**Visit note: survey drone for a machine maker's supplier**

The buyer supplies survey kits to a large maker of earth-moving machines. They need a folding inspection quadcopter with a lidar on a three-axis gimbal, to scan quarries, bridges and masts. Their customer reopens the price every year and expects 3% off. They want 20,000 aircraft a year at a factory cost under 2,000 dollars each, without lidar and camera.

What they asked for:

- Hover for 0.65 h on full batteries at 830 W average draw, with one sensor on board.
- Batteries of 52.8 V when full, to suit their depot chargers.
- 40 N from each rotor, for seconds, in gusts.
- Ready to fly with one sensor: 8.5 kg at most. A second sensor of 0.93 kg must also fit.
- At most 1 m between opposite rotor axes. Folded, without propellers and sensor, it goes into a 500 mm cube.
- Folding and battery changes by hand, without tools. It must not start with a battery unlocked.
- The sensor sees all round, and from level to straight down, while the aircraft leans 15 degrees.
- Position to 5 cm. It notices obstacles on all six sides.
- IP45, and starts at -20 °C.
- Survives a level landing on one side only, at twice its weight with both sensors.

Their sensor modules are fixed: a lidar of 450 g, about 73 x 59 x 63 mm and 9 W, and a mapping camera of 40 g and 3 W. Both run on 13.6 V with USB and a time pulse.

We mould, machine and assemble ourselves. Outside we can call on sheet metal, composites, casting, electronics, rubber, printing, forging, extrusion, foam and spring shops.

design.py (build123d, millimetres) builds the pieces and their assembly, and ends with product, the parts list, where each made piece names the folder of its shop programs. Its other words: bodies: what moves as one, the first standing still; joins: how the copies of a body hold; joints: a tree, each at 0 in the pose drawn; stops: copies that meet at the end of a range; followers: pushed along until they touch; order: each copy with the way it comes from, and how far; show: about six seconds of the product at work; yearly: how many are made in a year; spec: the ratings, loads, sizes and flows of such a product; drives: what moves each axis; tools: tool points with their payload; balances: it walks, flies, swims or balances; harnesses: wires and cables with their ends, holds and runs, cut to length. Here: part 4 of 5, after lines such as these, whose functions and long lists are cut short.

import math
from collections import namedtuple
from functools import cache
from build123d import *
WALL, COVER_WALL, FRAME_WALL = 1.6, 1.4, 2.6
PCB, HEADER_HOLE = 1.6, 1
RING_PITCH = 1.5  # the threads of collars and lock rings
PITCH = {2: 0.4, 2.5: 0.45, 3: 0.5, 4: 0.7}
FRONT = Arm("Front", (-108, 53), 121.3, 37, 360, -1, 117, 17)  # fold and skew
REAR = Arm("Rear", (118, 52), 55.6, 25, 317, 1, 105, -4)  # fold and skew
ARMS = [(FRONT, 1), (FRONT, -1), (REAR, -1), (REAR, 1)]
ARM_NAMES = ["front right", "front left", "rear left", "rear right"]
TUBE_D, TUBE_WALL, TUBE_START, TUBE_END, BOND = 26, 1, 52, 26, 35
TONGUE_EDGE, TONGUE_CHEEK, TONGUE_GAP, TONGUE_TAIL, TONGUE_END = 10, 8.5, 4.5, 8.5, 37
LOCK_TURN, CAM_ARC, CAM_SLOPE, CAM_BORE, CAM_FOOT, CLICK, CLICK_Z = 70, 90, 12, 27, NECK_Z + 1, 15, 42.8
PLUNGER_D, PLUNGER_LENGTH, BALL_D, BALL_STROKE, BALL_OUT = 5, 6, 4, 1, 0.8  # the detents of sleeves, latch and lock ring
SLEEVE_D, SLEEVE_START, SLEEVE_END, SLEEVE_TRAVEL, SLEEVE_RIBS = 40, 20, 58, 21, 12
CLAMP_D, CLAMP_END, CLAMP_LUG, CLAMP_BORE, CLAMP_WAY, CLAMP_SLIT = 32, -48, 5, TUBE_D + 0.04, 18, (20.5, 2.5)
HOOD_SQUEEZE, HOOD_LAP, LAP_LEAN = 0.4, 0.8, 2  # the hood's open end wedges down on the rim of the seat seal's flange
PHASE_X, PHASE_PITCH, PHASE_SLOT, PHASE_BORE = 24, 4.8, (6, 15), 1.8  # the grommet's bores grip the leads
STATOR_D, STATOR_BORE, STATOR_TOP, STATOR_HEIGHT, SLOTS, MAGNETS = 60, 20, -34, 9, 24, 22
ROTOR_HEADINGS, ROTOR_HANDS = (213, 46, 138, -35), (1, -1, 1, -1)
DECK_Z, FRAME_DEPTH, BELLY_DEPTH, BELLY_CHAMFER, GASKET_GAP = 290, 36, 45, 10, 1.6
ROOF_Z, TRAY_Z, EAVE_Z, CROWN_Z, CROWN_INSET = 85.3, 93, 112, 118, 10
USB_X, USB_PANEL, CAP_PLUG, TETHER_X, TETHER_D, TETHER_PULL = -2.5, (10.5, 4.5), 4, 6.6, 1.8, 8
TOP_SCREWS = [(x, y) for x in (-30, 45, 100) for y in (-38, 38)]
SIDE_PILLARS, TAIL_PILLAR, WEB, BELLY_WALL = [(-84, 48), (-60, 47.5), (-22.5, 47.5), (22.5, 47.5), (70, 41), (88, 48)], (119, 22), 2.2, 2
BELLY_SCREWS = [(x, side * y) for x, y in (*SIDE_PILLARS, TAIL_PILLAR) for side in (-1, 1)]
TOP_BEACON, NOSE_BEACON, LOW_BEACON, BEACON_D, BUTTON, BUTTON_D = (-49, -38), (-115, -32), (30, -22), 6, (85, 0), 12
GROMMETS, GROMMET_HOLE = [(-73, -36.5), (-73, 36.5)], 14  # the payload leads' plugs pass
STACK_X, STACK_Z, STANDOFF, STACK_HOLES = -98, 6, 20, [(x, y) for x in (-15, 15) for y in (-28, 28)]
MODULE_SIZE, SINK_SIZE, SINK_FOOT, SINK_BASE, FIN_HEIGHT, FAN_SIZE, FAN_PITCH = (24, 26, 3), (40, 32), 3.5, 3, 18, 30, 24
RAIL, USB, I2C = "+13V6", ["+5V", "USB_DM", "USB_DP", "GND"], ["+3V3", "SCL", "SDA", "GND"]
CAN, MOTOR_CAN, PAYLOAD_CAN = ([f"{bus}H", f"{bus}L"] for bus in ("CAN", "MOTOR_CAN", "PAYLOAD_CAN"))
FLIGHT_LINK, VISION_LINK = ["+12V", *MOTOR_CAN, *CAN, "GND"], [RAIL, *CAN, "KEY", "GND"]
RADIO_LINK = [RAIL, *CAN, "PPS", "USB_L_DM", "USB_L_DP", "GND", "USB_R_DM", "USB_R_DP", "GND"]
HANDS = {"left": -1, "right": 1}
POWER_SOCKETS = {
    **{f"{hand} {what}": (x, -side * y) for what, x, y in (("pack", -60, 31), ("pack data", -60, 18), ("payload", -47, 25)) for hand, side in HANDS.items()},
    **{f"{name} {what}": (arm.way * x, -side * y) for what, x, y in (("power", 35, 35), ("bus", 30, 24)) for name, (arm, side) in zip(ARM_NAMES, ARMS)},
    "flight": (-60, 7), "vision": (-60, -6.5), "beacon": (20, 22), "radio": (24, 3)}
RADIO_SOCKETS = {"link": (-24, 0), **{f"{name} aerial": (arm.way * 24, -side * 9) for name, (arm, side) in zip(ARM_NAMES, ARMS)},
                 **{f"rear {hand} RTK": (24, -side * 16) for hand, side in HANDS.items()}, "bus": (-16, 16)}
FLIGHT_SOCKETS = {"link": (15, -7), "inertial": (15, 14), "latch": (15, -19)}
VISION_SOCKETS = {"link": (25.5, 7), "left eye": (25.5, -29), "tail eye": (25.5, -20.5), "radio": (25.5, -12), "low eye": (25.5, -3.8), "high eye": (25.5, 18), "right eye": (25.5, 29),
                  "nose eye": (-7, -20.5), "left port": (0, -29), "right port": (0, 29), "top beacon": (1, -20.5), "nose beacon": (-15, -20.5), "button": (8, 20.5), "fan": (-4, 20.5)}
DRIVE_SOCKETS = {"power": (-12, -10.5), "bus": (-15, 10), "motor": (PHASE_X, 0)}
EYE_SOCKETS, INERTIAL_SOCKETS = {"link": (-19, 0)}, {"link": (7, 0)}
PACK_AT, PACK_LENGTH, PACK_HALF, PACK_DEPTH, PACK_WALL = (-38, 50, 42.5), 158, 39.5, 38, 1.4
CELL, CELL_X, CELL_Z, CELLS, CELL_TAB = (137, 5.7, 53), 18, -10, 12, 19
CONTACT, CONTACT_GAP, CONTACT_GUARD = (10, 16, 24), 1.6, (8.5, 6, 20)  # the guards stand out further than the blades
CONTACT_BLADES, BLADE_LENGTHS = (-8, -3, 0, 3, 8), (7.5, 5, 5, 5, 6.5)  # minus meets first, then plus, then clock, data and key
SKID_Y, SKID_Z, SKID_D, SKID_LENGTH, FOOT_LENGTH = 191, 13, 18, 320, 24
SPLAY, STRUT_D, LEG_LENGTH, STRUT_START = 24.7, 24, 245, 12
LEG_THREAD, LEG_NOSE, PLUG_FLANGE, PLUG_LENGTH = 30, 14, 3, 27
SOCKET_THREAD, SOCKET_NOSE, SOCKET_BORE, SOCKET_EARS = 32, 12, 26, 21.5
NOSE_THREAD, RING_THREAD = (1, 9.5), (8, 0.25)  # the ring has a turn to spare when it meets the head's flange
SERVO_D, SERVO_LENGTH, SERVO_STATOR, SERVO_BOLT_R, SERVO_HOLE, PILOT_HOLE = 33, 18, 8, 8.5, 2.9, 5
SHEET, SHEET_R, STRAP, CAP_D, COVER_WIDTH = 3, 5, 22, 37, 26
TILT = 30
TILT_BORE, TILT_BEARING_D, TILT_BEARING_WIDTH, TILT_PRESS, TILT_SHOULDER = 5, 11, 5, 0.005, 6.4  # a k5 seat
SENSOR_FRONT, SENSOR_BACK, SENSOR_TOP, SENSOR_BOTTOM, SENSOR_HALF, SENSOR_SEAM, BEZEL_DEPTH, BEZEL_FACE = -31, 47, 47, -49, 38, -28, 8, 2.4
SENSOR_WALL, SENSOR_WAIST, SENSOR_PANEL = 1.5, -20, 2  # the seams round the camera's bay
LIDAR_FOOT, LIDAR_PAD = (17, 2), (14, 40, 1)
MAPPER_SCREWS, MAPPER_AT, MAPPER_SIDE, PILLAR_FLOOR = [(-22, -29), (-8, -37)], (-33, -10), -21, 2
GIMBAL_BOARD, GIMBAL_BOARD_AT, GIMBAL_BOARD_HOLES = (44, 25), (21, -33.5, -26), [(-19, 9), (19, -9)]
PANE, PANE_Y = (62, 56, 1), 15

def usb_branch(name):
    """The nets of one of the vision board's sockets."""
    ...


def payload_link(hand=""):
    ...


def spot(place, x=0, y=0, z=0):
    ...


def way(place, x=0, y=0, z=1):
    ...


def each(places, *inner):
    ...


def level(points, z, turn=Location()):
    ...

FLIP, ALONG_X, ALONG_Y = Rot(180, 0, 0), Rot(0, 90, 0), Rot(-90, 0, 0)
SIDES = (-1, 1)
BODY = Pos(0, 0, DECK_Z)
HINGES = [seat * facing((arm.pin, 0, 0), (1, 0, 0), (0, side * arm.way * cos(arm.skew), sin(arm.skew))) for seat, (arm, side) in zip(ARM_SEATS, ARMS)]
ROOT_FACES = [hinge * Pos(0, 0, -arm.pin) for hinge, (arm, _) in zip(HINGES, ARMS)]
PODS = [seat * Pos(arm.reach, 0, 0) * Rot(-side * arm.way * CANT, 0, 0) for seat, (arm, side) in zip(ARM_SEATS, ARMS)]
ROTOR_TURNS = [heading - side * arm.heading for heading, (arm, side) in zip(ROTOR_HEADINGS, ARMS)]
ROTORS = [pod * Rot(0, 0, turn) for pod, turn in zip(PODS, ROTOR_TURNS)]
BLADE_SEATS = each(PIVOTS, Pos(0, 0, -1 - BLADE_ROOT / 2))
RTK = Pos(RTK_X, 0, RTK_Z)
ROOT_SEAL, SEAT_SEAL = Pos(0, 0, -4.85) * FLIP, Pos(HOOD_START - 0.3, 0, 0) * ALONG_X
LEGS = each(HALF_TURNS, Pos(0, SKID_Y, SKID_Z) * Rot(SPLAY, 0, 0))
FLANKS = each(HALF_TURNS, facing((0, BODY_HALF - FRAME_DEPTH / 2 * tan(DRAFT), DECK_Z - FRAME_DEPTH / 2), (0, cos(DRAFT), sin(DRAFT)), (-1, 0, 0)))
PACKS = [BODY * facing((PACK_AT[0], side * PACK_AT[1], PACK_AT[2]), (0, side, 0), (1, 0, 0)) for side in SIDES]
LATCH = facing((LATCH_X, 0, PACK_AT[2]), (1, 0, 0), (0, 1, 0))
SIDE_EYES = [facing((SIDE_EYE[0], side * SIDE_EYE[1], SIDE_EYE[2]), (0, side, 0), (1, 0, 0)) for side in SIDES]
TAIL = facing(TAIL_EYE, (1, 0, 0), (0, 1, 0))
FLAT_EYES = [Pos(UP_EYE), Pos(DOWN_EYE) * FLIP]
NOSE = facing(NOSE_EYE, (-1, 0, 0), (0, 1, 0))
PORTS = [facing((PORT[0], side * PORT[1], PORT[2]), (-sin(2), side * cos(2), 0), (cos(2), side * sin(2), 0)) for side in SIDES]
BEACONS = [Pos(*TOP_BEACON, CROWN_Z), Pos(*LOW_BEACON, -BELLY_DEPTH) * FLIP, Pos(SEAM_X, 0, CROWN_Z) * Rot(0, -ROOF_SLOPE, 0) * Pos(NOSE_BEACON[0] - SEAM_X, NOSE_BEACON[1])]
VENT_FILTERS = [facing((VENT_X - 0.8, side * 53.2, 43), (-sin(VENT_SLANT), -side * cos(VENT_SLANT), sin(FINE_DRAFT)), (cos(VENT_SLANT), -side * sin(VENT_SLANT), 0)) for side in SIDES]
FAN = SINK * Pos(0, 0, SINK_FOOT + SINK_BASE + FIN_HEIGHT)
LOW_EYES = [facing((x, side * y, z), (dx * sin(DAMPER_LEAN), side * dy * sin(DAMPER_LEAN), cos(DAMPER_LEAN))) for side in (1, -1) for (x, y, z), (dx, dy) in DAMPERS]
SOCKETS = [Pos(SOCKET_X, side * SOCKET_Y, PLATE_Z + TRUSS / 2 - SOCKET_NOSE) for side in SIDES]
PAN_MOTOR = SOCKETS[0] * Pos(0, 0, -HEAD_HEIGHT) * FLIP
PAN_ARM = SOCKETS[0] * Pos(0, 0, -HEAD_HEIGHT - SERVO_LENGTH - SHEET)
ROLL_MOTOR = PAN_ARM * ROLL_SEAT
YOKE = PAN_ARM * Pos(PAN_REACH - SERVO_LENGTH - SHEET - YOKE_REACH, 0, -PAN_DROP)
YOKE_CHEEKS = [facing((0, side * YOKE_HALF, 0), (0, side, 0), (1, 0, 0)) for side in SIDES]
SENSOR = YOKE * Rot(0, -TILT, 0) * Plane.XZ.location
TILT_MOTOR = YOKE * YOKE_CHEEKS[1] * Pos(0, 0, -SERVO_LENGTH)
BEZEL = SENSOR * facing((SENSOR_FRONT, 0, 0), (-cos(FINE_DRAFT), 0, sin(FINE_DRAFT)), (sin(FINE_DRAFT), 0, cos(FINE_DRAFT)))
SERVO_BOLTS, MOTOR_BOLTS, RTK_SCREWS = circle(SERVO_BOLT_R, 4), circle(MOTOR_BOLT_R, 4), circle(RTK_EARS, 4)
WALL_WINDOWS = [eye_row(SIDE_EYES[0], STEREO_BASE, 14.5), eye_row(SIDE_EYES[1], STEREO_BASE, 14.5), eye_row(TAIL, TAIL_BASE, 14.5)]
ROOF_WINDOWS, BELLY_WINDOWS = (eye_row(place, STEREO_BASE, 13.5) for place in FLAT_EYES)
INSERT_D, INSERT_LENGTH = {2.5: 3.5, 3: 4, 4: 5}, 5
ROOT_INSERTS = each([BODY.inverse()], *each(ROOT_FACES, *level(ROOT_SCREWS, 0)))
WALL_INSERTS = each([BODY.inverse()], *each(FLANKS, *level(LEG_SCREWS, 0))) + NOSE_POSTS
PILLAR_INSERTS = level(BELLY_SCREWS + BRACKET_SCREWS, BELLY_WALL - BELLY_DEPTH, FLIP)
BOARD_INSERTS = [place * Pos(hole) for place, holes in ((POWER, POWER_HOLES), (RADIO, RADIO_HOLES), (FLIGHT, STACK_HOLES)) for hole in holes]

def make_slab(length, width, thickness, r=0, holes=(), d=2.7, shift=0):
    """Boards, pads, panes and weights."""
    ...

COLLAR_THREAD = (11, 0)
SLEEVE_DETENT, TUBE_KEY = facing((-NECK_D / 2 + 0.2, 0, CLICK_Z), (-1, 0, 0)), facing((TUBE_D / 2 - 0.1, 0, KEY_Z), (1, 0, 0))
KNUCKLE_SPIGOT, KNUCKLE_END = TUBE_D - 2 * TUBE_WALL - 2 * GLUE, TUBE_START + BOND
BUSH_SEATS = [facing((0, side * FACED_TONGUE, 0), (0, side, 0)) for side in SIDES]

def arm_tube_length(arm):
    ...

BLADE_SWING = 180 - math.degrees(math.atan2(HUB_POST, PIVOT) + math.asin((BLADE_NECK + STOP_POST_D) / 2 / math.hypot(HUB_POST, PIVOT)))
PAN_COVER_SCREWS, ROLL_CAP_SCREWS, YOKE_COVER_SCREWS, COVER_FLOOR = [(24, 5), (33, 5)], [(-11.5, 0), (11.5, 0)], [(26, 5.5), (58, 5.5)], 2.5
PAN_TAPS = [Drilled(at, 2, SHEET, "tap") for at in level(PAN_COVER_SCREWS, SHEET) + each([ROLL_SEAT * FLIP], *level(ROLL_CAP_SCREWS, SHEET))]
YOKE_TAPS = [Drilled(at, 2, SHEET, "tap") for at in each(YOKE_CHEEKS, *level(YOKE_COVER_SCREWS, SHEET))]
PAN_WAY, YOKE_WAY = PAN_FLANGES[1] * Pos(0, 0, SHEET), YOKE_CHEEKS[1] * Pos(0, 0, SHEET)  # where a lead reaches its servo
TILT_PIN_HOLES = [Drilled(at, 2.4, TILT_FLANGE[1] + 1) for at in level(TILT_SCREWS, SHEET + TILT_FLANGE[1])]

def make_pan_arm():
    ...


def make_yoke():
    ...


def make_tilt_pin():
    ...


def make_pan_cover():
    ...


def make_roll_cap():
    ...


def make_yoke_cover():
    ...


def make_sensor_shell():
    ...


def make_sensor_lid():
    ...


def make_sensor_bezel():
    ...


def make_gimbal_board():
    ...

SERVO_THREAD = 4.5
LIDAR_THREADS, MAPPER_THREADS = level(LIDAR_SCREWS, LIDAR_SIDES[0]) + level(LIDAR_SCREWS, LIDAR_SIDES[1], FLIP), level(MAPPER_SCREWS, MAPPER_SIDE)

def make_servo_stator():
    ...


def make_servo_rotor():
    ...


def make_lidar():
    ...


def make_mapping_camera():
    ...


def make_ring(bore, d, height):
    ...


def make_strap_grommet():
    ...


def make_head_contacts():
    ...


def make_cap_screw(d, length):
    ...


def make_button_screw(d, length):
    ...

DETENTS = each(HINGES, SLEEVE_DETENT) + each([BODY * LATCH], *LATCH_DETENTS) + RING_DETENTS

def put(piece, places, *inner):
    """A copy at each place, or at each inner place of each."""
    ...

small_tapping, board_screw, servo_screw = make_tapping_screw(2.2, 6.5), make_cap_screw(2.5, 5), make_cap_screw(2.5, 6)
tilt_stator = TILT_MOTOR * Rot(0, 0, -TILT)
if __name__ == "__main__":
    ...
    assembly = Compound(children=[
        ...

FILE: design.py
        SOCKETS[0] * make_head_contacts(),  # Head contacts-1
        *put(make_servo_stator(), [PAN_MOTOR, ROLL_MOTOR, tilt_stator]),  # Gimbal stator
        *put(make_servo_rotor(), [PAN_MOTOR, ROLL_MOTOR, TILT_MOTOR]),  # Gimbal rotor
        *put(servo_screw, [PAN_MOTOR * Pos(0, 0, -2.5), ROLL_MOTOR * Pos(0, 0, -SHEET), tilt_stator * Pos(0, 0, -2)], *level(SERVO_BOLTS, 0, FLIP)),  # Stator screw
        *put(make_button_screw(2.5, 6), [PAN_MOTOR, ROLL_MOTOR, TILT_MOTOR], *level(SERVO_BOLTS, SERVO_LENGTH + SHEET)),  # Rotor screw
        PAN_ARM * make_pan_arm(),  # Pan arm-1
        PAN_ARM * make_pan_cover(),  # Pan cover-1
        ROLL_MOTOR * FLIP * make_roll_cap(),  # Roll cap-1
        YOKE * make_yoke(),  # Yoke-1
        *put(make_strap_grommet(), [PAN_ARM * PAN_WAY, YOKE * YOKE_WAY]),  # Strap grommet
        *put(make_yoke_cover(), [YOKE], *YOKE_CHEEKS),  # Yoke cover
        *put(make_cap_screw(2, 5), [link * hole.place for link, holes in ((PAN_ARM, PAN_TAPS), (YOKE, YOKE_TAPS)) for hole in holes], Pos(0, 0, COVER_FLOOR)),  # Cover screw
        YOKE * YOKE_CHEEKS[0] * make_tilt_pin(),  # Tilt pin-1
        *put(make_cap_screw(2, 5), [YOKE * YOKE_CHEEKS[0] * hole.place for hole in TILT_PIN_HOLES]),  # Tilt pin screw
        SENSOR * Pos(0, 0, SENSOR_HALF - TILT_BEARING_WIDTH) * make_ring(7.2, TILT_BEARING_D, TILT_BEARING_WIDTH),  # Tilt bearing outer-1
        SENSOR * Pos(0, 0, SENSOR_HALF - TILT_BEARING_WIDTH) * make_ring(TILT_BORE, 7, TILT_BEARING_WIDTH),  # Tilt bearing inner-1
        SENSOR * make_sensor_shell(),  # Sensor shell-1
        SENSOR * make_sensor_lid(),  # Sensor lid-1
        BEZEL * make_sensor_bezel(),  # Sensor bezel-1
        BEZEL * Pos(0, PANE_Y, BEZEL_DEPTH - PANE[2]) * make_slab(*PANE, 4),  # Lidar window-1
        SENSOR * make_lidar(),  # Lidar-1
        SENSOR * Pos(*LIDAR_FOOT, SENSOR_HALF - SENSOR_WALL) * FLIP * make_slab(*LIDAR_PAD),  # Lidar pad-1
        SENSOR * make_mapping_camera(),  # Mapping camera-1
        *put(make_button_screw(3, 6), each([SENSOR], *LIDAR_THREADS, *MAPPER_THREADS), Pos(0, 0, -PILLAR_FLOOR) * FLIP),  # Sensor screw
        SENSOR * Pos(GIMBAL_BOARD_AT) * make_gimbal_board(),  # Gimbal board-1
        *put(make_cap_screw(2, 6), [SENSOR * Pos(GIMBAL_BOARD_AT)], *level(GIMBAL_BOARD_HOLES, PCB)),  # Gimbal board screw
    ])


GREY, DARK, BLACK = "#535355 plastic", "#303134 plastic", "#1c1d20 plastic"
GREY_PAINT, DARK_PAINT, BLACK_PAINT = "#535355 paint", "#303134 paint", "#1c1d20 paint"
ALLOY, CAST_ALLOY, NYLON = "aluminium 6061-T6", "aluminium A380", "PA6-GF30"


def made(material, finish, *names, **more):
    return {name: {"folder": name.lower().replace(" ", "_"), "material": material, "finish": finish, **more} for name in names}


def bought(what, material, finish, grams, **more):
    return {"bought": what, "material": material, "finish": finish, "grams": grams, **more}


def standard(what, *names):
    return {name: {"bought": what, "material": "stainless steel 304", "finish": "blackened steel"} for name in names}


def carbon_tube(d, length, cut="cut to length"):
    return bought(f"roll-wrapped carbon fibre tube {d} x {d - 2 * TUBE_WALL} x {length}, {cut}", "carbon fibre epoxy", "#222326 plastic", round(0.00155 * math.pi * (d - TUBE_WALL) * TUBE_WALL * length))


def ring_thread(male, d, start, end):
    return [{"male": male, "d": d, "pitch": RING_PITCH, "from": [0, 0, start], "to": [0, 0, end]}]


def tapped(places, d, depth):
    return [{"male": False, "d": d, "pitch": PITCH[d], "from": spot(at), "to": spot(at, z=depth)} for at in places]


def of(piece, k=0, count=1):
    """The names of the k-th set of count copies."""
    return [f"{piece}-{k * count + n + 1}" for n in range(count)]


def one(piece, k=0):
    return f"{piece}-{k + 1}"


def kit(k, *pieces):
    """The k-th set of each piece; (piece, count) where a set has several."""
    return [name for piece in pieces for name in (of(piece, k) if isinstance(piece, str) else of(piece[0], k, piece[1]))]


def own(piece, k):
    """Arm k's copy of a piece that differs between front and rear."""
    return one(f"{ARMS[k][0].name} {piece}", k % 2)


def blade(k, n):
    return of("Anticlockwise blade" if ROTOR_HANDS[k] > 0 else "Clockwise blade", k // 2, 2)[n]


def joined(how, host, guests):
    return [[guest, host, how] for guest in guests]


def step(names, place=Location(), toward=(0, 0, 1), travel=40):
    return {"put": [names] if isinstance(names, str) else names, "from": way(place, *toward), "travel": travel}


def group(name, first, *steps):
    return {"group": name, "steps": [{"put": [first]}, *steps]}


def hinge(name, on, moves, place, axis=(0, 0, 1), **more):
    return {"name": name, "type": "hinge", "on": on, "moves": moves, "at": spot(place), "axis": way(place, *axis), **more}


MOTOR_KIT = "frameless outrunner motor 6009, 24 slots, 22 poles, 120 KV, 52.8 V 700 W"
SERVO = "gimbal servo motor 2804, 33 x 18, 13.6 V, 0.06 N m peak, with two bearings, magnetic encoder, CAN driver and 9-way slip ring for USB 2.0"
FAN_UNIT = "axial fan 30 x 30 x 10 with brushless motor, 5 V 0.6 W, 7 m3/h"
PIECES = {
    **made(NYLON, GREY, "Core frame"),
    **made(ALLOY, DARK_PAINT, "Front root", "Rear root", "Arm knuckle", "Motor seat", "Motor base", "Gimbal head"),
    **made(ALLOY, BLACK_PAINT, "Motor bell", "Propeller hub", "Hub link"),
    **made(CAST_ALLOY, BLACK_PAINT, "Gimbal bracket", "Socket plate"),
    **made(CAST_ALLOY, GREY_PAINT, "Pan arm", "Sensor shell", "Sensor lid"),
    **made(ALLOY, GREY_PAINT, "Leg socket", threads=ring_thread(True, LEG_THREAD, 0, COLLAR_THREAD[0] + 0.5)),
    **made("PC-ABS", GREY, "Bay housing", "Top cover", "Nose shell", "Pan cover", "Roll cap", "Yoke cover", "Sensor bezel", "Side grille"),
    **made("PC-ABS V0", GREY, "Battery case", "Battery lid"),
    **made("PC", DARK, "Front antenna housing", "Rear antenna housing", "RTK base", "RTK cap"),
    **made("PC", "#35e06a plastic", "Lamp lens"),
    **made(NYLON, DARK, "Belly cover", "Battery latch", "Leg plug", "Leg tee"),
    **made(NYLON, BLACK, "Anticlockwise blade", "Clockwise blade", "Lock sleeve"),
    **made(NYLON, DARK, "Leg collar", threads=ring_thread(False, LEG_THREAD, *COLLAR_THREAD)),
    **made(NYLON, DARK, "Lock ring", "Socket cap", threads=ring_thread(False, SOCKET_THREAD, *RING_THREAD)),
    **made(NYLON, DARK, "Gimbal socket", threads=ring_thread(True, SOCKET_THREAD, *NOSE_THREAD)),
    **made("silicone", "black rubber", "Damper", "Port cap", "Belly gasket"),
    **made("rubber EPDM", "black rubber", "Skid foot", "Root seal", "Seat seal", "Pack seal", "Lead grommet", "Strap grommet"),
    **made("foam", "black rubber", "Top gasket", "Bay gasket", "Nose gasket", "Sill gasket", "Plug gasket", "Hood gasket", "Cell pad"),  # closed-cell EPDM, adhesive on one side
    **made("foam", "black rubber", "Inertial isolator"),  # soft open-cell polyurethane, adhesive on both sides
    **made("phosphor bronze", "bronze", "Hinge bush"),
    **made("aluminium 5052-H32", GREY_PAINT, "Yoke"),
    **made("aluminium 6063-T6", "aluminium", "Heat sink"),
    **made(ALLOY, "aluminium", "Shaft spacer", "Tilt pin"),
    **made("stainless steel 420", "stainless steel", "Motor shaft"),
    **made("brass C260", "brass", "Inertial weight"),
    **made("FR4", "green plastic", *(f"{kind} board" for kind in ("Power", "Radio", "Flight", "Vision", "Inertial", "Stereo", "Tail", "Nose", "Battery", "Drive", "Front aerial", "Rear aerial", "Gimbal"))),
    **{f"{name.capitalize()} tube": carbon_tube(TUBE_D, arm_tube_length(arm), f"notched and drilled, {name}") for name, (arm, _) in zip(ARM_NAMES, ARMS)},
    "Strut": carbon_tube(STRUT_D, LEG_LENGTH - PLUG_FLANGE - STRUT_START),
    "Skid": carbon_tube(SKID_D, SKID_LENGTH),
    "Motor stator": bought(MOTOR_KIT, "electrical steel and copper", "copper", 108),
    "Magnet ring": bought(MOTOR_KIT, "steel and neodymium", BLACK_PAINT, 46),
    "Gimbal stator": bought(SERVO, "aluminium", GREY_PAINT, 36, threads=tapped(level(SERVO_BOLTS, 0), 2.5, SERVO_THREAD)),
    "Gimbal rotor": bought(SERVO, "aluminium", GREY_PAINT, 26, threads=tapped(level(SERVO_BOLTS, SERVO_LENGTH), 2.5, -SERVO_THREAD)),
    "Fan frame": bought(FAN_UNIT, "pbt, glass-filled", "black plastic", 5.2),
    "Fan rotor": bought(FAN_UNIT, "pbt, glass-filled", "dark grey plastic", 3.6),
    "Cell": bought("lithium polymer pouch cell 5753137, 3.85 V, 5935 mAh, tabs", "foil pouch", "aluminium", 98),
    "Heater film": bought("polyimide heater film 52 V 30 W, self-limiting at 40 C, with thermistor and thermal fuse", "polyimide", "#c8841e plastic", 5),
    "Pack socket": bought("battery blade socket, 5-way, 60 V 60 A", "PBT-GF30 V0", "black plastic", 6),
    "Pack vent": bought("self-adhesive pressure relief membrane 11 on a woven backing, bursts at 0.3 bar", "polyester mesh", "white plastic", 0.03),
    "Vent filter": bought("self-adhesive water-repellent filter mesh 8.6 x 74 x 0.3", "polyester mesh", "black plastic", 0.1),
    "Pack plug": bought("battery blade plug, 5-way, 60 V 60 A, with guards, panel mount", "PBT-GF30 V0", "black plastic", 7),
    "Vision module": bought("vision processor module 24 x 26, 5 V 6 W, with 128 GB flash, USB ports and CAN", "shielded laminate", "nickel", 7),
    "Module pad": bought("thermal pad 24 x 26 x 0.5", "silicone", "#7fb6d9 plastic", 0.8),
    "Lidar pad": bought("thermal pad 14 x 40 x 1, 6 W/mK", "silicone", "#7fb6d9 plastic", 1.7),
    "Drive pad": bought("thermal pad 8.5 x 28 x 3, 6 W/mK", "silicone", "#7fb6d9 plastic", 2.3),
    "Vision camera": bought("global-shutter camera module 8 x 8, USB, 3.3 V", "plastic and glass", "black plastic", 1),
    "Nose camera": bought("global-shutter camera module 8 x 8, long lens, USB, 3.3 V", "plastic and glass", "black plastic", 2),
    "Pilot camera": bought("wide-angle camera module 16 x 16, 145 degrees, USB, 3.3 V", "plastic and glass", "black plastic", 8),
    "Ranger": bought("infrared time-of-flight ranger module, 8 m, USB, 3.3 V", "plastic and glass", "black plastic", 1.5),
    "Nose ranger": bought("infrared time-of-flight ranger module, 8 m, long lenses, USB, 3.3 V", "plastic and glass", "black plastic", 3),
    "Sensor window": bought("coated glass window 9 x 1", "glass", "#0b0c14 plastic", 0.16),
    "Camera window": bought("coated glass window 17 x 1", "glass", "#0b0c14 plastic", 0.6),
    "Lidar window": bought("infrared filter glass 62 x 56 x 1", "glass", "#8f8fd6 plastic", 8.7),
    "Lidar": bought("scanning lidar module, 905 nm, 450 m, 13.6 V 9 W, USB and time pulse", "aluminium and glass", "aluminium", 450, threads=tapped(LIDAR_THREADS, 3, 5)),
    "Mapping camera": bought("mapping camera module, 20 MP, with positioning camera, 13.6 V 3 W, USB and time pulse", "aluminium and glass", "black plastic", 40, threads=tapped(MAPPER_THREADS, 3, 5)),
    "RTK antenna": bought("active helix GNSS antenna 36 x 36, L1 and L2, 3.3 V, sealed, U.FL socket", "plastic and copper", "black plastic", 14),
    "Beacon": bought("white LED strobe beacon with leads, 13.6 V 1 W", "PC", "clear", 1),
    "Power button": bought("sealed push button switch 12 mm with leads", "silicone and plastic", "black plastic", 3),
    "Latch sensor": bought("Hall switch 3 x 8, potted, with leads, 3.3 V, open drain, on above 9.5 mT and off below 3", "plastic", "black plastic", 0.2),
    "Latch magnet": bought("disc magnet 2 x 1, N42H, nickel-plated", "neodymium", "nickel", 0.024),
    "Port socket": bought("sealed USB-C panel socket with leads", "plastic", "black plastic", 2),
    "Socket contacts": bought("spring contact connector, round 12, 9-way, 2 A a contact, potted, with leads", "PBT-GF30", "black plastic", 1),
    "Head contacts": bought("contact pad connector, round 12, 9-way, 2 A a contact", "PBT-GF30", "black plastic", 1.5),
    "Grommet": bought("split rubber grommet, hole 14, bore 4, panel 2", "rubber EPDM", "black rubber", 1),
    **{name: bought("nylon anti-drop pin 4 x 31 for damper balls, heads 10, with its lock washer", "PA6", "black plastic", grams) for name, grams in (("Damper pin", 0.4), ("Damper washer", 0.1))},
    "Hinge pin": {"bought": "ISO2338 5x32", "material": "stainless steel 304"},
    "Tube pin": {"bought": "ISO2338 3x4", "material": "stainless steel 304"},
    "Hinge spring": bought("disc spring DIN 2093 A, 12.5 x 6.2 x 0.7, free height 1.0, 660 N", "stainless steel 301", "stainless steel", 0.5),
    **{name: bought("press-in ball plunger 5 x 6, ball 4, stroke 1, 10 to 18 N", "stainless steel 420", "stainless steel", grams) for name, grams in (("Detent plunger", 0.35), ("Detent ball", 0.26))},
    "Lamp header": bought("right-angle pin header, 2 pins, pitch 7.62", "PBT and brass", "black plastic", 0.2),
    "Standoff": bought("male-female hexagon standoff M2.5 x 20 + 6, 5 across flats", "aluminium", "aluminium", 1.2,
                       threads=[*tapped([Pos(0, 0, STANDOFF)], 2.5, -7), {**tapped([Location()], 2.5, -6)[0], "male": True}]),
    "Latch screw": bought("shoulder screw 5 x 6, M4 x 5, stainless", "stainless steel 304", "stainless steel", 3.2, threads=[{**tapped([Pos(0, 0, -1)], 4, -4)[0], "male": True}]),
    "Pivot sleeve": bought("spacer sleeve 4.1 x 6 x 10", "stainless steel 304", "stainless steel", 1.2),
    **{name: {"bought": "BEARING 688"} for name in ("Motor bearing outer", "Motor bearing inner")},
    **{name: {"bought": "BEARING 685"} for name in ("Tilt bearing outer", "Tilt bearing inner")},
    **{f"{size} insert": {"bought": f"INSERT M{d}x{INSERT_LENGTH}"} for size, d in zip(("Small", "Middle", "Large"), INSERT_D)},
    "Blade washer": bought("plastic thrust washer 6.2 x 11 x 1", "acetal (POM)", "dark grey plastic", 0.1),
    "Latch washer": bought("plastic thrust washer 5.3 x 10 x 0.5", "acetal (POM)", "dark grey plastic", 0.04),
    "Blade spring": bought("wave spring washer 6.4 x 11 x 0.2, free height 0.8, 180 N/mm", "stainless steel 301", "stainless steel", 0.1),
    "Shaft screw": bought("flanged button head screw M4 x 8, flange 9.4", "stainless steel 304", "blackened steel", 1.5, threads=[{**tapped([Location()], 4, -8)[0], "male": True}]),
    **standard("TAPPING 2.2x6.5", "Top screw", "Camera board screw", "RTK screw"),
    **standard("TAPPING 2.9x9.5", "Bay screw"),
    **standard("ISO4762 M2x5", "Cover screw", "Tilt pin screw"),
    **standard("ISO4762 M2x6", "Drive screw", "Gimbal board screw"),
    **standard("ISO4762 M2.5x5", "Board screw", "Socket screw"),
    **standard("ISO4762 M2.5x6", "Sink screw", "Stator screw"),
    **standard("ISO4762 M2.5x16", "Fan screw"),
    **standard("ISO4762 M3x8", "Nose screw"),
    **standard("ISO4762 M3x10", "Bracket screw"),
    **standard("ISO4762 M3x12", "Clamp screw"),
    **standard("ISO4762 M3x20", "Hub screw"),
    **standard("ISO4762 M4x10", "Root screw"),
    **standard("ISO7380 M2.5x6", "Housing screw", "Rotor screw"),
    **standard("ISO7380 M3x8", "Belly screw", "Leg screw"),
    **standard("ISO7380 M3x6", "Sensor screw", "Tube screw"),
    **standard("ISO7380 M4x18", "Blade screw"),
    **standard("ISO10642 M3x10", "Motor screw")}

UP, DOWN, AHEAD, ASTERN = (0, 0, 1), (0, 0, -1), (-1, 0, 0), (1, 0, 0)
BLADES_STOWED = 75
bodies, joints, stops, followers, joins, drives, order = {"frame": ["Core frame-1"]}, [], [], [], [], [], []


def plunger(k):
    return kit(k, "Detent plunger", "Detent ball")


def detent(k, name, on, cam):
    """The k-th plunger's ball rides on a piece that moves."""
    case, ball = plunger(k)
    bodies[name] = [ball]
    joints.append(hinge(name, on, name, DETENTS[k], type="slide", range=[-BALL_OUT, round(BALL_STROKE - BALL_OUT, 2)]))
    stops.extend({"joint": name, "at": end, "between": [ball, case]} for end in joints[-1]["range"])
    followers.append({"joint": name, "between": [ball, cam], "toward": 1})


# Motors, arms and propellers
stowed = []
for k, (name, (arm, side), pod) in enumerate(zip(ARM_NAMES, ARMS, PODS)):
    outer, inner = of("Motor bearing outer", k, 2), of("Motor bearing inner", k, 2)
    aerials = kit(k - 2, "RTK base", "RTK antenna", "RTK cap", ("RTK screw", 4)) if arm is REAR else []
    tube, bushes, discs = one(f"{name.capitalize()} tube"), of("Hinge bush", k, 2), of("Hinge spring", k, 4)
    bodies[f"{name} arm"] = [*kit(k, "Arm knuckle", "Detent plunger", "Tube pin", "Tube screw", "Motor seat", "Seat seal", "Lead grommet", "Hood gasket", ("Clamp screw", 2), ("Motor screw", 4), "Drive pad", "Drive board",
                                  ("Drive screw", 2), "Lamp header", "Lamp lens", ("Housing screw", 2), "Motor base", "Motor stator"), tube, own("aerial board", k), own("antenna housing", k), *bushes, *outer, *aerials]
    bodies[f"{name} sleeve"] = of("Lock sleeve", k)
    bodies[f"{name} bell"] = kit(k, "Motor bell", "Magnet ring", "Motor shaft", "Shaft screw", "Shaft spacer", "Propeller hub", "Hub link",
                                 ("Hub screw", 2), ("Pivot sleeve", 2), ("Blade washer", 2), ("Blade spring", 2), ("Blade screw", 2)) + inner
    stowed.append({f"{name} rotor": (90 - ROTOR_TURNS[k]) % 360, f"{name} blade 1": -BLADES_STOWED, f"{name} blade 2": BLADES_STOWED,
                   f"{name} lock.turn": LOCK_TURN, f"{name} lock.slide": SLEEVE_TRAVEL})
    first = {**stowed[3 - k], f"{ARM_NAMES[3 - k]} fold": FRONT.fold} if arm is REAR else {f"{name} rotor": (90 + 45 * side - ROTOR_TURNS[k]) % 360}
    run = arm.reach + CLAMP_END - arm.pin - SLEEVE_END  # an open sleeve can slide on as far as the pod
    joints += [hinge(f"{name} fold", "frame", f"{name} arm", HINGES[k], (0, 1, 0), range=[0, arm.fold], after=stowed[k] | first, holds_by=[discs[0], bushes[0]]),
               hinge(f"{name} lock", f"{name} arm", f"{name} sleeve", HINGES[k], type="turn-slide", range={"turn": [0, LOCK_TURN], "slide": [0, run]},
                     after={f"{name} lock.turn": LOCK_TURN}, holds_by=kit(k, "Detent ball", "Lock sleeve")),
               hinge(f"{name} rotor", f"{name} arm", f"{name} bell", pod * Pos(0, 0, STATOR_TOP))]
    stops += [{"joint": f"{name} fold", "at": end, "between": [one("Arm knuckle", k), own("root", k)]} for end in (0, arm.fold)]
    stops.append({"joint": f"{name} lock.slide", "at": run, "between": kit(k, "Lock sleeve", "Motor seat")})
    detent(k, f"{name} click", f"{name} arm", one("Lock sleeve", k))
    for n, seat in enumerate(BLADE_SEATS):
        bodies[f"{name} blade {n + 1}"] = [blade(k, n)]
        joints.append(hinge(f"{name} blade {n + 1}", f"{name} bell", f"{name} blade {n + 1}", ROTORS[k] * seat, range=[-round(BLADE_SWING, 1), round(BLADE_SWING, 1)], holds_by=[one("Blade spring", 2 * k + n), blade(k, n)]))
    drives.append({"joint": f"{name} rotor", "by": kit(k, "Motor stator", "Magnet ring"), "rated": 0.65, "peak": 1.3, "speed": 25200, "brake": False})
    joins += [*joined("press", one("Motor base", k), outer), *joined("press", one("Motor shaft", k), of("Motor bell", k)),
              *joined("glue", one("Motor base", k), of("Motor stator", k)), *joined("glue", one("Motor bell", k), of("Magnet ring", k)),
              *joined("glue", one("Motor shaft", k), of("Shaft screw", k)), *joined("glue", one("Motor bell", k), of("Hub screw", k, 2)), *joined("glue", one("Propeller hub", k), of("Blade screw", k, 2)),
              *joined("press", one("Arm knuckle", k), bushes + kit(k, "Detent plunger", "Tube pin")), *joined("press", own("root", k), of("Hinge pin", k)),
              *joined("press", "Core frame-1", of("Root seal", k)), *joined("press", one("Motor seat", k), kit(k, "Seat seal", "Lead grommet")),
              *joined("glue", tube, of("Arm knuckle", k)), *joined("clamp", tube, of("Motor seat", k)),
              *joined("glue", one("Motor seat", k), kit(k, "Drive pad", "Hood gasket")), *joined("solder", one("Lamp header", k), [one("Drive board", k), own("aerial board", k)]),
              *joined("glue", own("antenna housing", k), of("Lamp lens", k) + aerials[:1]), *joined("glue", one("RTK base", k - 2), aerials[1:2])]
    order += [
        group(f"{name} bell", one("Motor bell", k), step(of("Motor shaft", k), pod, DOWN), step(of("Magnet ring", k), pod)),
        group(f"{name} motor", one("Motor base", k), step([outer[0], inner[0]], pod), step(of("Shaft spacer", k), pod, DOWN), step([outer[1], inner[1]], pod, DOWN),
              step(of("Motor stator", k), pod, DOWN), step(f"@{name} bell", pod, DOWN), step(of("Shaft screw", k), pod)),
        group(f"{name} lamp", own("aerial board", k), step(of("Lamp header", k), pod, AHEAD)),
        group(f"{name} arm", one("Arm knuckle", k), *(step(piece, HINGES[k] * seat) for n, seat in enumerate(BUSH_SEATS) for piece in (bushes[n], *discs[2 * n:2 * n + 2])),
              step(plunger(k), DETENTS[k]), step(of("Tube pin", k), HINGES[k] * TUBE_KEY), step(tube, HINGES[k]),
              step(of("Lock sleeve", k), HINGES[k], travel=300) | {"turn": {"at": spot(HINGES[k]), "axis": way(HINGES[k]), "angle": LOCK_TURN}},
              step(of("Motor seat", k), HINGES[k]), step(of("Tube screw", k), pod), step(of("Clamp screw", k, 2), pod), step(of("Seat seal", k), pod, ASTERN), step(f"@{name} motor", pod, DOWN),
              step(of("Motor screw", k, 4), pod), step(kit(k, "Lead grommet", "Drive pad"), pod), step(of("Hood gasket", k), pod * Rot(0, LAP_LEAN, 0)), step(of("Drive board", k), pod * Rot(0, LAP_LEAN, 0)), step(of("Drive screw", k, 2), pod), step(f"@{name} lamp", pod)),
        group(f"{name} housing", own("antenna housing", k), step(of("Lamp lens", k), pod, DOWN), *(step(piece, pod) for piece in aerials[:1])),
        group(f"{name} propeller", one("Propeller hub", k), step(of("Pivot sleeve", k, 2), pod, DOWN), step(of("Blade washer", k, 2), pod, DOWN), step([blade(k, 0), blade(k, 1)], pod, DOWN),
              step(of("Blade spring", k, 2), pod, DOWN), step(of("Hub link", k), pod, DOWN), step(of("Blade screw", k, 2), pod, DOWN))]

bodies["latch"] = ["Battery latch-1", "Latch magnet-1"]
joints.append(hinge("battery latch", "frame", "latch", BODY * LATCH, range=[0, 90], holds_by=[one("Detent ball", len(ARMS)), "Battery latch-1"]))
for k, name in enumerate(("upper latch click", "lower latch click"), len(ARMS)):
    detent(k, name, "frame", "Battery latch-1")
stops += [{"joint": "battery latch", "at": end, "between": ["Battery latch-1", "Bay housing-1"]} for end in (0, 90)]
joins += [["Latch magnet-1", "Battery latch-1", "glue"], ["Latch sensor-1", "Bay housing-1", "glue"]]
order.append(group("latch", "Battery latch-1", step("Latch magnet-1", toward=AHEAD)))
for k, (name, pack, leg) in enumerate(zip(HANDS, PACKS, LEGS)):
    cells, pads = of("Cell", k, CELLS), of("Cell pad", k, 2)
    middle = cells[CELLS // 2 - 1:CELLS // 2 + 1]  # the stack is fixed in its middle, and grows both ways
    bodies[f"{name} battery"] = kit(k, "Battery case", "Battery lid", "Side grille", "Heater film", "Battery board", "Pack socket", "Pack seal", "Pack vent", ("Cell pad", 2)) + cells
    joints.append(hinge(f"{name} battery", "frame", f"{name} battery", pack, ASTERN, type="slide", range=[0, PACK_LENGTH + 20], comes_out=True, after={"battery latch": 90}))
    stops.append({"joint": f"{name} battery", "at": 0, "between": kit(k, "Battery case", "Pack plug")})
    joins += [*joined("solder", one("Battery board", k), cells + kit(k, "Pack socket", "Heater film")), *joined("glue", one("Battery case", k), middle), [one("Heater film", k), middle[0], "glue"],
              *([pad, cell, "glue"] for pad, cell in zip(pads, (cells[0], cells[-1]))),
              *joined("press", one("Pack socket", k), of("Pack seal", k)), *joined("glue", one("Battery lid", k), kit(k, "Side grille", "Pack vent")),
              *joined("weld", one("Battery case", k), of("Battery lid", k)),
              *joined("glue", one("Leg tee", k), kit(k, "Strut", "Skid")), *joined("glue", one("Strut", k), of("Leg plug", k)), *joined("press", one("Skid", k), of("Skid foot", k, 2))]
    order += [
        group(f"{name} cells", one("Battery board", k), step(of("Pack socket", k), pack, AHEAD), step(of("Pack seal", k), pack, AHEAD),
              *(step(cell, pack, (0, 1, 0), 90) for cell in cells), *(step(pad, pack, (0, s, 0)) for pad, s in zip(pads, SIDES)), step(of("Heater film", k), pack)),
        group(f"{name} battery lid", one("Battery lid", k), step(of("Pack vent", k), pack, DOWN)),
        group(f"{name} battery", one("Battery case", k), step(f"@{name} cells", pack, travel=60), step(f"@{name} battery lid", pack), step(of("Side grille", k), pack)),
        group(f"{name} leg", one("Leg tee", k), step(of("Skid", k), leg, ASTERN, 200), *(step(foot, leg, (s, 0, 0)) for foot, s in zip(of("Skid foot", k, 2), SIDES)),
              step(of("Strut", k), leg), step(of("Leg collar", k), leg), step(of("Leg plug", k), leg, travel=50))]

# Body, boards and sensors
LATCH_INSERT = one("Large insert", len(ROOT_INSERTS))
bodies["fan"] = ["Fan rotor-1"]
joints.append(hinge("fan", "frame", "fan", BODY * FAN))
drives.append({"joint": "fan", "by": ["Fan frame-1", "Fan rotor-1"], "rated": 0.0004, "peak": 0.0008, "speed": 51000, "brake": False})
for k, (hand, port) in enumerate(zip(HANDS, PORTS)):
    bodies[f"{hand} port cap"] = of("Port cap", k)
    joints.append(hinge(f"{hand} port cap", "frame", f"{hand} port cap", BODY * port, type="slide", range=[0, TETHER_PULL], holds_by=kit(k, "Port cap", "Port socket")))
    stops += [{"joint": f"{hand} port cap", "at": end, "between": [one("Port cap", k), "Nose shell-1"]} for end in (0, TETHER_PULL)]
EYES = [*((one("Stereo board", k), place, kit(k, ("Vision camera", 2), "Ranger")) for k, place in enumerate(SIDE_EYES + FLAT_EYES)),
        ("Tail board-1", TAIL, kit(4, ("Vision camera", 2), "Ranger")), ("Nose board-1", NOSE, kit(0, ("Nose camera", 2), "Nose ranger", "Pilot camera"))]
for board, place, modules in EYES:
    joins += joined("solder", board, modules)
    order.append(group(board.lower(), board, step(modules, place)))
joins += [*joined("glue", "Bay housing-1", kit(0, ("Stereo board", 2), "Tail board", ("Pack plug", 2), ("Vent filter", 2)) + of("Detent plunger", 2, 2)), [LATCH_INSERT, "Bay housing-1", "press"],
          *joined("press", "Core frame-1", kit(0, ("Large insert", len(ROOT_INSERTS)), ("Middle insert", len(WALL_INSERTS + PILLAR_INSERTS)), ("Small insert", len(BOARD_INSERTS)))),
          *joined("glue", "Top cover-1", kit(0, ("Sensor window", 16), "Beacon", "Power button")),
          *joined("glue", "Belly cover-1", [*of("Sensor window", 4, 4), "Beacon-2"]),
          *joined("glue", "Nose shell-1", of("Sensor window", 5, 4) + kit(0, "Camera window", ("Port socket", 2)) + ["Beacon-3"]),
          *joined("glue", "Core frame-1", kit(0, "Bay gasket", "Sill gasket")), *joined("glue", "Bay housing-1", kit(0, "Top gasket", "Nose gasket", ("Plug gasket", 2))),
          *joined("solder", "Vision board-1", of("Vision module")), *joined("glue", "Heat sink-1", of("Module pad")),
          *([pad, host, "glue"] for pad in of("Inertial isolator", 0, 4) for host in kit(0, "Core frame", "Inertial weight")), *joined("glue", "Inertial weight-1", of("Inertial board"))]

order += [
    group("vision computer", "Vision board-1", step("Vision module-1"), step("Module pad-1"), step("Heat sink-1"), step(of("Sink screw", 0, 2), toward=DOWN),
          step(["Fan frame-1", "Fan rotor-1"]), step(of("Fan screw", 0, 2))),
    group("top cover", "Top cover-1", *(step(of("Sensor window", k, 4), row[0]) for k, row in enumerate((*WALL_WINDOWS, ROOF_WINDOWS))), step(["Beacon-1", "Power button-1"])),
    group("belly cover", "Belly cover-1", step([*of("Sensor window", 4, 4), "Beacon-2"], toward=DOWN), step("@stereo board-4"), step(of("Camera board screw", 1, 2))),
    group("nose", "Nose shell-1", step([*of("Sensor window", 5, 4), "Camera window-1"], toward=AHEAD), step("Beacon-3"), step("@nose board-1", toward=ASTERN, travel=80), step(of("Camera board screw", 2, 2), toward=ASTERN),
          *(step(of("Port socket", k), port, DOWN, 20) for k, port in enumerate(PORTS)), *(step(of("Port cap", k), port) for k, port in enumerate(PORTS)))]

SENSOR_PANES = ["Camera window-2", "Sensor window-25"]
bodies["pan arm"] = kit(0, "Pan arm", "Pan cover", "Roll cap", "Strap grommet", ("Cover screw", 4), "Gimbal rotor", ("Rotor screw", 4)) + kit(1, "Gimbal stator", ("Stator screw", 4))
bodies["yoke"] = kit(0, "Yoke", ("Yoke cover", 2), "Tilt pin", ("Tilt pin screw", 2), "Tilt bearing inner") + kit(1, "Gimbal rotor", "Strap grommet", ("Rotor screw", 4), ("Cover screw", 4)) + kit(2, "Gimbal rotor", ("Rotor screw", 4))
bodies["sensor"] = kit(0, "Sensor shell", "Sensor lid", ("Sensor screw", 8), "Sensor bezel", "Lidar window", "Lidar", "Lidar pad", "Mapping camera",
                       "Gimbal board", ("Gimbal board screw", 2), "Tilt bearing outer") + kit(2, "Gimbal stator", ("Stator screw", 4)) + SENSOR_PANES
joints += [hinge("pan", "frame", "pan arm", PAN_MOTOR, DOWN, range=[-320, 320]), hinge("gimbal roll", "pan arm", "yoke", ROLL_MOTOR, range=[-45, 45]),
           hinge("tilt", "yoke", "sensor", YOKE, (0, 1, 0), range=[TILT - 120, TILT + 30])]
drives += [{"joint": joint, "by": by, "rated": 0.03, "peak": 0.06, "speed": 90, "brake": False} for joint, by in (
    ("pan", ["Gimbal stator-1", "Gimbal rotor-1"]), ("gimbal roll", ["Gimbal stator-2", "Gimbal rotor-2"]), ("tilt", ["Gimbal rotor-3", "Gimbal stator-3"]))]
joins += [["Tilt pin-1", "Tilt bearing inner-1", "press"], ["Tilt bearing outer-1", "Sensor shell-1", "glue"], ["Lidar pad-1", "Lidar-1", "glue"],
          *joined("glue", "Sensor bezel-1", ["Sensor shell-1", "Lidar window-1", *SENSOR_PANES]), ["Strap grommet-1", "Pan arm-1", "press"], ["Strap grommet-2", "Yoke-1", "press"],
          *([*kit(k, "Damper pin", guest), "press"] for guest in ("Damper", "Damper washer") for k in range(len(LOW_EYES))),
          *joined("press", "Socket plate-1", of("Detent plunger", 3, 2)), ["Head contacts-1", "Gimbal head-1", "glue"], *([*kit(k, "Socket contacts", "Gimbal socket"), "glue"] for k in range(2))]
order += [
    group("bezel", "Sensor bezel-1", step(["Lidar window-1", *SENSOR_PANES], BEZEL)),
    group("sensor", "Sensor lid-1", step(["Gimbal stator-3", "Gimbal rotor-3"], SENSOR, DOWN), step(of("Stator screw", 2, 4), SENSOR), step("Gimbal board-1", SENSOR),
          step(of("Gimbal board screw", 0, 2), SENSOR), step("Mapping camera-1", SENSOR), step(of("Sensor screw", 3, 2), SENSOR, DOWN),
          step("Lidar-1", SENSOR), step(of("Sensor screw", 0, 3), SENSOR, DOWN), step("Lidar pad-1", SENSOR), step("Sensor shell-1", SENSOR, travel=80), step(of("Sensor screw", 1, 3), SENSOR),
          step("@bezel", BEZEL)),
    group("tilt pivot", "Tilt pin-1", step(["Tilt bearing outer-1", "Tilt bearing inner-1"], SENSOR, DOWN)),
    group("yoke", "Yoke-1", step(["Gimbal stator-2", "Gimbal rotor-2"], toward=ASTERN), step(of("Rotor screw", 1, 4), toward=AHEAD), step("@sensor", toward=AHEAD, travel=100),
          step(of("Rotor screw", 2, 4), TILT_MOTOR), step("Strap grommet-2", TILT_MOTOR), step("@tilt pivot", SENSOR), step(of("Tilt pin screw", 0, 2), SENSOR),
          *(step(names, cheek) for k, cheek in enumerate(YOKE_CHEEKS) for names in (of("Yoke cover", k), of("Cover screw", k + 2, 2)))),
    group("gimbal", "Pan arm-1", step("Strap grommet-1", toward=ASTERN),
          step(["Gimbal stator-1", "Gimbal rotor-1"]), step(of("Rotor screw", 0, 4), toward=DOWN), step("@yoke", toward=AHEAD), step(of("Stator screw", 1, 4), toward=ASTERN),
          step("Pan cover-1", travel=90), step(of("Cover screw", 0, 2)), step("Roll cap-1", toward=ASTERN), step(of("Cover screw", 1, 2), toward=ASTERN),
          step("Lock ring-1"), step("Gimbal head-1"), step(of("Stator screw", 0, 4)), step("Head contacts-1")),
    group("mount", "Socket plate-1", step(of("Gimbal socket", 0, 2)), step(of("Socket screw", 0, 4)), step(of("Socket contacts", 0, 2), toward=DOWN),
          step(plunger(6), toward=DOWN), step(plunger(7), toward=DOWN), *(step(of("Damper", k), eye) for k, eye in enumerate(LOW_EYES)), step("Gimbal bracket-1"),
          *(step(of(piece, k), eye, toward) for piece, toward in (("Damper pin", DOWN), ("Damper washer", UP)) for k, eye in enumerate(LOW_EYES)))]

order += [{"put": ["Core frame-1"]}, step(of("Small insert", 2, 4)), step(of("Middle insert", 4, 2), toward=AHEAD),
          step([*of("Small insert", 0, 8), *(one("Middle insert", len(WALL_INSERTS) + k) for k in range(len(PILLAR_INSERTS)))], toward=DOWN)]
for k, face in enumerate(ROOT_FACES):
    order += [step(of("Large insert", k, 4), face), step(own("root", k), face), step(of("Root screw", k, 4), face, travel=90), step(of("Root seal", k), face, DOWN, 12)]
for k, flank in enumerate(FLANKS):
    order += [step(of("Middle insert", k, 4), flank), step(of("Leg socket", k), flank), step(of("Leg screw", k, 4), flank)]
order += [step(["Bay gasket-1", "Sill gasket-1"]), step("Bay housing-1"), step(of("Bay screw", 0, 4), toward=DOWN), step([LATCH_INSERT, *of("Pack plug", 0, 2)], toward=ASTERN),
          step(of("Plug gasket", 0, 2), toward=ASTERN), step(plunger(4), toward=ASTERN), step(plunger(5), toward=ASTERN), step("Latch sensor-1", toward=ASTERN),
          *(step(of("Vent filter", k), place, AHEAD, 60) for k, place in enumerate(VENT_FILTERS)),
          *(step(piece, toward=DOWN) for piece in (of("Inertial isolator", 0, 4), "Inertial weight-1", "Inertial board-1", "Power board-1", "Radio board-1")), step(of("Board screw", 0, 8), toward=DOWN),
          step("Flight board-1"), step(of("Standoff", 0, 4)), step("@vision computer"), step(of("Board screw", 2, 4)),
          *(step(f"@{board}") for board in ("stereo board-1", "stereo board-2", "stereo board-3", "tail board-1")), step(of("Camera board screw", 0, 2))]
for k, name in enumerate(ARM_NAMES):
    order += [step(f"@{name} arm", HINGES[k], travel=60), step(of("Hinge pin", k), HINGES[k], (0, -ARMS[k][1] * ARMS[k][0].way, 0))]
for k, (name, pod) in enumerate(zip(ARM_NAMES, PODS)):
    order += [step(f"@{name} housing", pod, travel=110), step(of("Housing screw", k, 2), pod)]
for k, pod in enumerate(PODS[2:]):
    order += [step(of("RTK antenna", k), pod), step(of("RTK cap", k), pod), step(of("RTK screw", k, 4), pod)]
order += [step("Top gasket-1"), step("@top cover"), step(of("Top screw", 0, len(TOP_SCREWS))), step("Nose gasket-1", Rot(0, -45, 0), travel=80),
          step("@nose", toward=AHEAD, travel=80), step(of("Nose screw", 0, 2), toward=AHEAD), step(of("Top screw", len(TOP_SCREWS) // 2, 2)),
          step("Belly gasket-1", toward=DOWN), step("@belly cover", toward=DOWN), step(of("Belly screw", 0, len(BELLY_SCREWS)), toward=DOWN),
          step("@mount", toward=DOWN), step(of("Bracket screw", 0, 4), toward=DOWN), step(of("Grommet", 0, 2), toward=DOWN, travel=10), step("Socket cap-1", toward=DOWN),
          step("@left leg", LEGS[0], DOWN), step("@right leg", LEGS[1], DOWN)]
for k, (name, pod) in enumerate(zip(ARM_NAMES, PODS)):
    order += [step(f"@{name} propeller", pod, DOWN), step(of("Hub screw", k, 2), pod, DOWN)]
order += [step("@left battery", toward=ASTERN, travel=180), step("@right battery", toward=ASTERN, travel=180),
          *(step(piece, toward=ASTERN) for piece in ("@latch", "Latch washer-1", "Latch screw-1")), step("@gimbal", toward=DOWN)]

# Wiring
# The packs are dead until the power button joins their KEY line to their minus blades: each then fills the bus through a resistor and closes its switches. A long press opens them again.
# VBAT, 46 to 52.8 V: each pack has a 35 A fuse and AWG12 leads to its switch on the power board; on one pack the drives hold its peaks to 30 A, and it hovers on 18.
#   A 15 A fuse and AWG16 go down each arm to its drive board (4.5 A in hover, 14 A for seconds), which makes its own 12 V and 3.3 V.
# 12 V, 0.3 A: made on the power board for its supervisor and the flight board, and nothing else.
# 13.6 V: made three times on the power board. One converter feeds the vision board (2 A fuse), the radio board (0.75 A) and the lamps (a polyfuse each).
# Each gimbal socket has its own, and a 2 A polyfuse
# 5 V: made on the radio board, and twice on the vision board: 2.3 A for module, fan and ports, and 1.8 A for the cameras. Each lead has a polyfuse.
# Three CAN buses are kept apart: the motors', the aircraft's and the payloads'. Pictures and scans go by USB to the radio link and the vision module's store,
#   and the left RTK receiver sends the sensors its time pulse.
CUT_LENGTHS = {  # from station to station; left and right are alike
    "front arm": (55, 354, 39, 50, 145, 29, 17, 85), "rear arm": (56, 312, 48, 55, 90, 29, 17, 55, 90, 82), "front motor": (16,), "rear motor": (16,),
    "pack": (36,), "pack data": (75,), "payload": (50, 105), "eye": (31, 75), "port": (80,), "high eye": (35, 75), "tail eye": (55, 97, 75), "nose eye": (80,),
    "low eye": (92, 60), "radio": (145, 60), "radio bus": (60,), "flight": (40,), "vision": (60,), "inertial": (58, 27), "fan": (25,), "top beacon": (110,), "nose beacon": (105,), "low beacon": (70,),
    "button": (55, 92, 105), "latch": (80, 110, 110), "pan arm": (115, 31), "yoke": (67, 49), "sensor link": (42,), "sensor lidar": (33,), "sensor camera": (24,)}
COLOURS = ("white", "yellow", "green", "blue", "violet", "grey", "orange")
TRAY_FLOOR = ROOF_Z + WALL
harnesses = []


def socket(board, sockets, name, **more):
    return {"board": board, "ref": f"J{list(sockets).index(name) + 1}", **more}


def lead(piece, place, at, out, row=(0, 1, 0), by="lead", **more):
    return {"on": piece, "by": by, "at": spot(place, *at), "out": way(place, *out), "row": way(place, *row), **more}


def hold(place, at, along, **how):
    return {**how, "at": spot(place, *at), "along": way(place, *along)}


def wires(nets, size, amps, start="a", end="b"):
    """Pin to pin; the supplies and grounds carry the amps, and the rest are signals."""
    signals, listed = iter(COLOURS), []
    for n, net in enumerate(nets, 1):
        colour = "black" if net == "GND" else "red" if net.startswith(("+", "ARM", "PACK")) else next(signals)
        listed.append([net, f"{start}.{n}", f"{end}.{n}", f"{size} {colour}", amps if colour not in COLOURS or net in (*"UVW", "BEACON") else 0.02])
    return listed


def between(first, second):
    """Pairs the names that two boards have for a lead's nets."""
    return [a if a == b else f"{a}>{b}" for a, b in zip(first, second)]


def harness(name, after, ends, holds, runs, **conductors):
    """runs: (cover, then ends, holds and points in turn); the cut lengths go in behind the ends and holds."""
    lengths, laid = iter(CUT_LENGTHS[name.replace("left ", "").replace("right ", "")]), []
    for cover, *stations in runs:
        via = [item for station in stations[:-1] for item in ([station, next(lengths)] if isinstance(station, str) else [station])]
        laid.append({"via": via + stations[-1:], "cover": cover} if cover else via + stations[-1:])
    harnesses.append({"name": name, "after": after, "ends": ends, "holds": holds, "runs": laid, **conductors})


def jumper(name, after, a, b, place, route, conductors, cover=None):
    """A harness with two ends; its route has points in the place's coordinates, and holds."""
    holds = {f"hold {n + 1}": stop for n, stop in enumerate(route) if isinstance(stop, dict)}
    stations = [f"hold {n + 1}" if isinstance(stop, dict) else spot(place, *stop) for n, stop in enumerate(route)]
    harness(name, after, {"a": a, "b": b}, holds, [(cover, "a", *stations, "b")], wires=conductors)


def power(name, **more):
    return socket("Power board-1", POWER_SOCKETS, name, **more)


def vision(name):
    return socket("Vision board-1", VISION_SOCKETS, name, keyed="by label and length")


def usb_lead(name, start, route, after="Board screw-9", powered=True):
    nets = between(USB, usb_branch(name))
    jumper(name, after, start, vision(name), BODY, route, wires(nets if powered else nets[1:], "AWG30 PTFE", 0.5 if "port" in name else 0.3), "twisted")


# Each arm is wired and tried on the bench; the ferrules and small plugs of its tail pass the root seal
for k, (name, (arm, side), pod, knee) in enumerate(zip(ARM_NAMES, ARMS, PODS, HINGES)):
    drive, hung, (x, y) = one("Drive board", k), one("Hinge pin", k), SIDE_PILLARS[1 if arm is FRONT else 4]
    ends = {"power": power(f"{name} power", out=DOWN, after=hung), "bus": power(f"{name} bus", after=hung, keyed="by label"),
            "radio": socket("Radio board-1", RADIO_SOCKETS, f"{name} aerial", exit=AHEAD, after=hung), "drive": socket(drive, DRIVE_SOCKETS, "power"),
            "logic": socket(drive, DRIVE_SOCKETS, "bus"), "aerial": {"board": own("aerial board", k), "ref": "J1", "exit": way(pod, 0, 1, 0)}}
    holds = {"pillar": hold(BODY, (x, side * (y - 6.3), -37), ASTERN, by="tape", on="Core frame-1", after=hung),
             "root": hold(ROOT_FACES[k] * ROOT_SEAL, (0, 0, -1), UP, by=one("Root seal", k), after=hung), "seat": hold(pod * SEAT_SEAL, (0, 0, -1), UP, by=one("Seat seal", k))}
    loop = [(-45, side * 38, -38), (-20, side * 9, -27), (40, side * 9, -24)] if arm is FRONT else [(54, side * 31, -29), (58, side * 16, -24), (85, side * 12, -18)]
    loop = [spot(BODY, *point) for point in loop]
    runs = [("braid", "pillar", "root", spot(knee, z=10 - arm.pin), spot(knee, x=6), spot(knee, z=TONGUE_END), spot(knee, z=KNUCKLE_END), "seat"),
            (None, "pillar", "power"), ("twisted", "pillar", "bus"), (None, "pillar", *loop, "radio"),
            (None, "seat", spot(pod, -15, -8, 1), "drive"), ("twisted", "seat", "logic"), (None, "seat", spot(pod, 6, 8, 6), "aerial")]
    feeds = [("radio", "aerial")]
    if arm is REAR:
        ends |= {"receiver": socket("Radio board-1", RADIO_SOCKETS, f"{name} RTK", exit=AHEAD, after=hung),
                 "helix": lead(one("RTK antenna", k - 2), pod * RTK, (-3.5, 0, 2.5), DOWN, by="U.FL", exit=way(pod, 1, 0, 0))}
        runs += [(None, "pillar", *loop, "receiver"), (None, "seat", spot(pod, 2, 0, 8), "helix")]
        feeds.append(("receiver", "helix"))
    harness(f"{name} arm", f"@{name} lamp", ends, holds, runs, cables=[{"kind": "coax", "d": 1.13, "from": a, "to": b} for a, b in feeds],
            wires=wires(["GND", f"ARM{k + 1}>VBAT"], "AWG16 PTFE", 5.5, "power", "drive") + wires([f"{RAIL}_LAMP{k + 1}>{RAIL}", *MOTOR_CAN], "AWG28 PTFE", 0.06, "bus", "logic"))
    jumper(f"{name} motor", drive, lead(one("Motor stator", k), pod, (PHASE_X, 0, STATOR_TOP + 2.5), UP, pitch=PHASE_PITCH),
           socket(drive, DRIVE_SOCKETS, "motor", out=way(pod, *DOWN)), pod, [], wires("UVW", "AWG16 PTFE", 8))

for k, (hand, side) in enumerate(HANDS.items()):
    letter, terminals = hand[0].upper(), (one("Pack plug", k), PACKS[k], (-7, 0, -CONTACT[2] / 2), AHEAD, UP, "solder")
    jumper(f"{hand} pack", "Board screw-1", lead(*terminals, pitch=2 * CONTACT_BLADES[4]), power(f"{hand} pack"), BODY, [], wires(["GND", f"PACK_{letter}"], "AWG12 PTFE", 18))
    jumper(f"{hand} pack data", "Board screw-1", lead(*terminals, pitch=CONTACT_BLADES[3]), power(f"{hand} pack data"), BODY, [(-55, side * 32, 49), (-58, side * 20, 38)],
           wires([f"SCL_{letter}", f"SDA_{letter}", "KEY"], "AWG28 PTFE", 0.01))
    # The socket's contacts come potted on their leads; the housing goes on at the bench, and passes the belly cover before the split grommet goes in
    grommet = hold(BODY, (*GROMMETS[k], 1 - BELLY_DEPTH), UP, by=one("Grommet", k), after=one("Grommet", k))
    jumper(f"{hand} payload", "Board screw-1", power(f"{hand} payload", fitted_in_place=True), lead(one("Socket contacts", k), SOCKETS[k], (0, 0, 7), UP), BODY,
           [(-62, side * 27, -27), grommet, (-92, side * 53, -62), (-118, side * 70, -58)], wires(payload_link(f"_{letter}"), "AWG28 PTFE", 0.6), "sleeve")
    usb_lead(f"{hand} eye", socket(one("Stereo board", k), EYE_SOCKETS, "link"), [hold(BODY, (-38, side * 29, TRAY_FLOOR + 1), AHEAD, by="tape", on="Bay housing-1")], "@tail board-1")
    usb_lead(f"{hand} port", lead(one("Port socket", k), BODY * PORTS[k], (USB_X, 0, -9), DOWN, ASTERN), [(-85, side * 33, 75)])
usb_lead("high eye", socket("Stereo board-3", EYE_SOCKETS, "link"), [hold(BODY, (-35, 14, TRAY_FLOOR + 1), AHEAD, by="tape", on="Bay housing-1")], "@tail board-1")
usb_lead("tail eye", socket("Tail board-1", EYE_SOCKETS, "link"), [hold(BODY, (x, -19, TRAY_FLOOR + 1), AHEAD, by="tape", on="Bay housing-1") for x in (60, -35)], "@tail board-1")
usb_lead("nose eye", socket("Nose board-1", EYE_SOCKETS, "link"), [(-84, -21, 78)])
usb_lead("low eye", socket("Stereo board-4", EYE_SOCKETS, "link"), [(-20, 16, -21), (-58, 0, -20), hold(BODY, (-67, 0, -9), UP, by="glue", on="Power board-1"), (-64, 0, 30)])
usb_lead("radio", socket("Radio board-1", RADIO_SOCKETS, "link", keyed="by label"), [(40, 0, -25), (-58, -12, -20), hold(BODY, (-67, -13, -9), UP, by="glue", on="Power board-1"), (-64, -13, 30)], powered=False)

jumper("radio bus", "Board screw-1", power("radio", keyed="pin to pin: either way round"), socket("Radio board-1", RADIO_SOCKETS, "bus"), BODY, [(40, -10, -30)],
       wires([f"{RAIL}_RADIO>{RAIL}", *RADIO_LINK[1:]], "AWG28 PTFE", 0.35), "twisted")
jumper("flight", "Flight board-1", power("flight"), socket("Flight board-1", FLIGHT_SOCKETS, "link"), BODY, [], wires(FLIGHT_LINK, "AWG28 PTFE", 0.1), "twisted")
jumper("vision", "Board screw-9", power("vision"), vision("link"), BODY, [(-60, 7, 35)], wires([f"{RAIL}_VISION>{RAIL}", *VISION_LINK[1:]], "AWG24 PTFE", 1.7), "twisted")
jumper("inertial", "Flight board-1", socket("Inertial board-1", INERTIAL_SOCKETS, "link"), socket("Flight board-1", FLIGHT_SOCKETS, "inertial"), BODY,
       [(-88, 6, -33), hold(BODY, (-75, 14, -1.3), UP, by="glue", on="Core frame-1")], wires(I2C, "AWG30 PTFE", 0.02))
jumper("fan", "Fan screw-1", lead("Fan frame-1", BODY * FAN, (-4, FAN_SIZE / 2, 1), (0, 1, 0), ASTERN), vision("fan"), BODY, [], wires(["+5V_FAN", "GND"], "AWG30 PTFE", 0.12))
BEACON_WIRES = wires([f"{RAIL}_BEACON", "BEACON"], "AWG30 PTFE", 0.08)
for k, (name, after, plug, route) in enumerate((("top beacon", "@top cover", vision("top beacon"), [(-75, -27, 95), (-92, -22, 66)]), ("low beacon", "Board screw-1", power("beacon"), [(5, -20, -30)]),
                                                ("nose beacon", "Board screw-9", vision("nose beacon"), [(-96, -28, 106), (-96, -26, 72)]))):
    jumper(name, after, lead(one("Beacon", k), BODY * BEACONS[k], (0, 0, -4), DOWN), plug, BODY, route, BEACON_WIRES)
jumper("button", "@top cover", lead("Power button-1", BODY, (*BUTTON, CROWN_Z - 9), DOWN), vision("button"), BODY,
       [*(hold(BODY, (x, 0, CROWN_Z - WALL - 0.8), AHEAD, by="tape", on="Top cover-1") for x in (40, -50)), (-82, 17, 80)], wires(["KEY", "GND"], "AWG30 PTFE", 0.01))
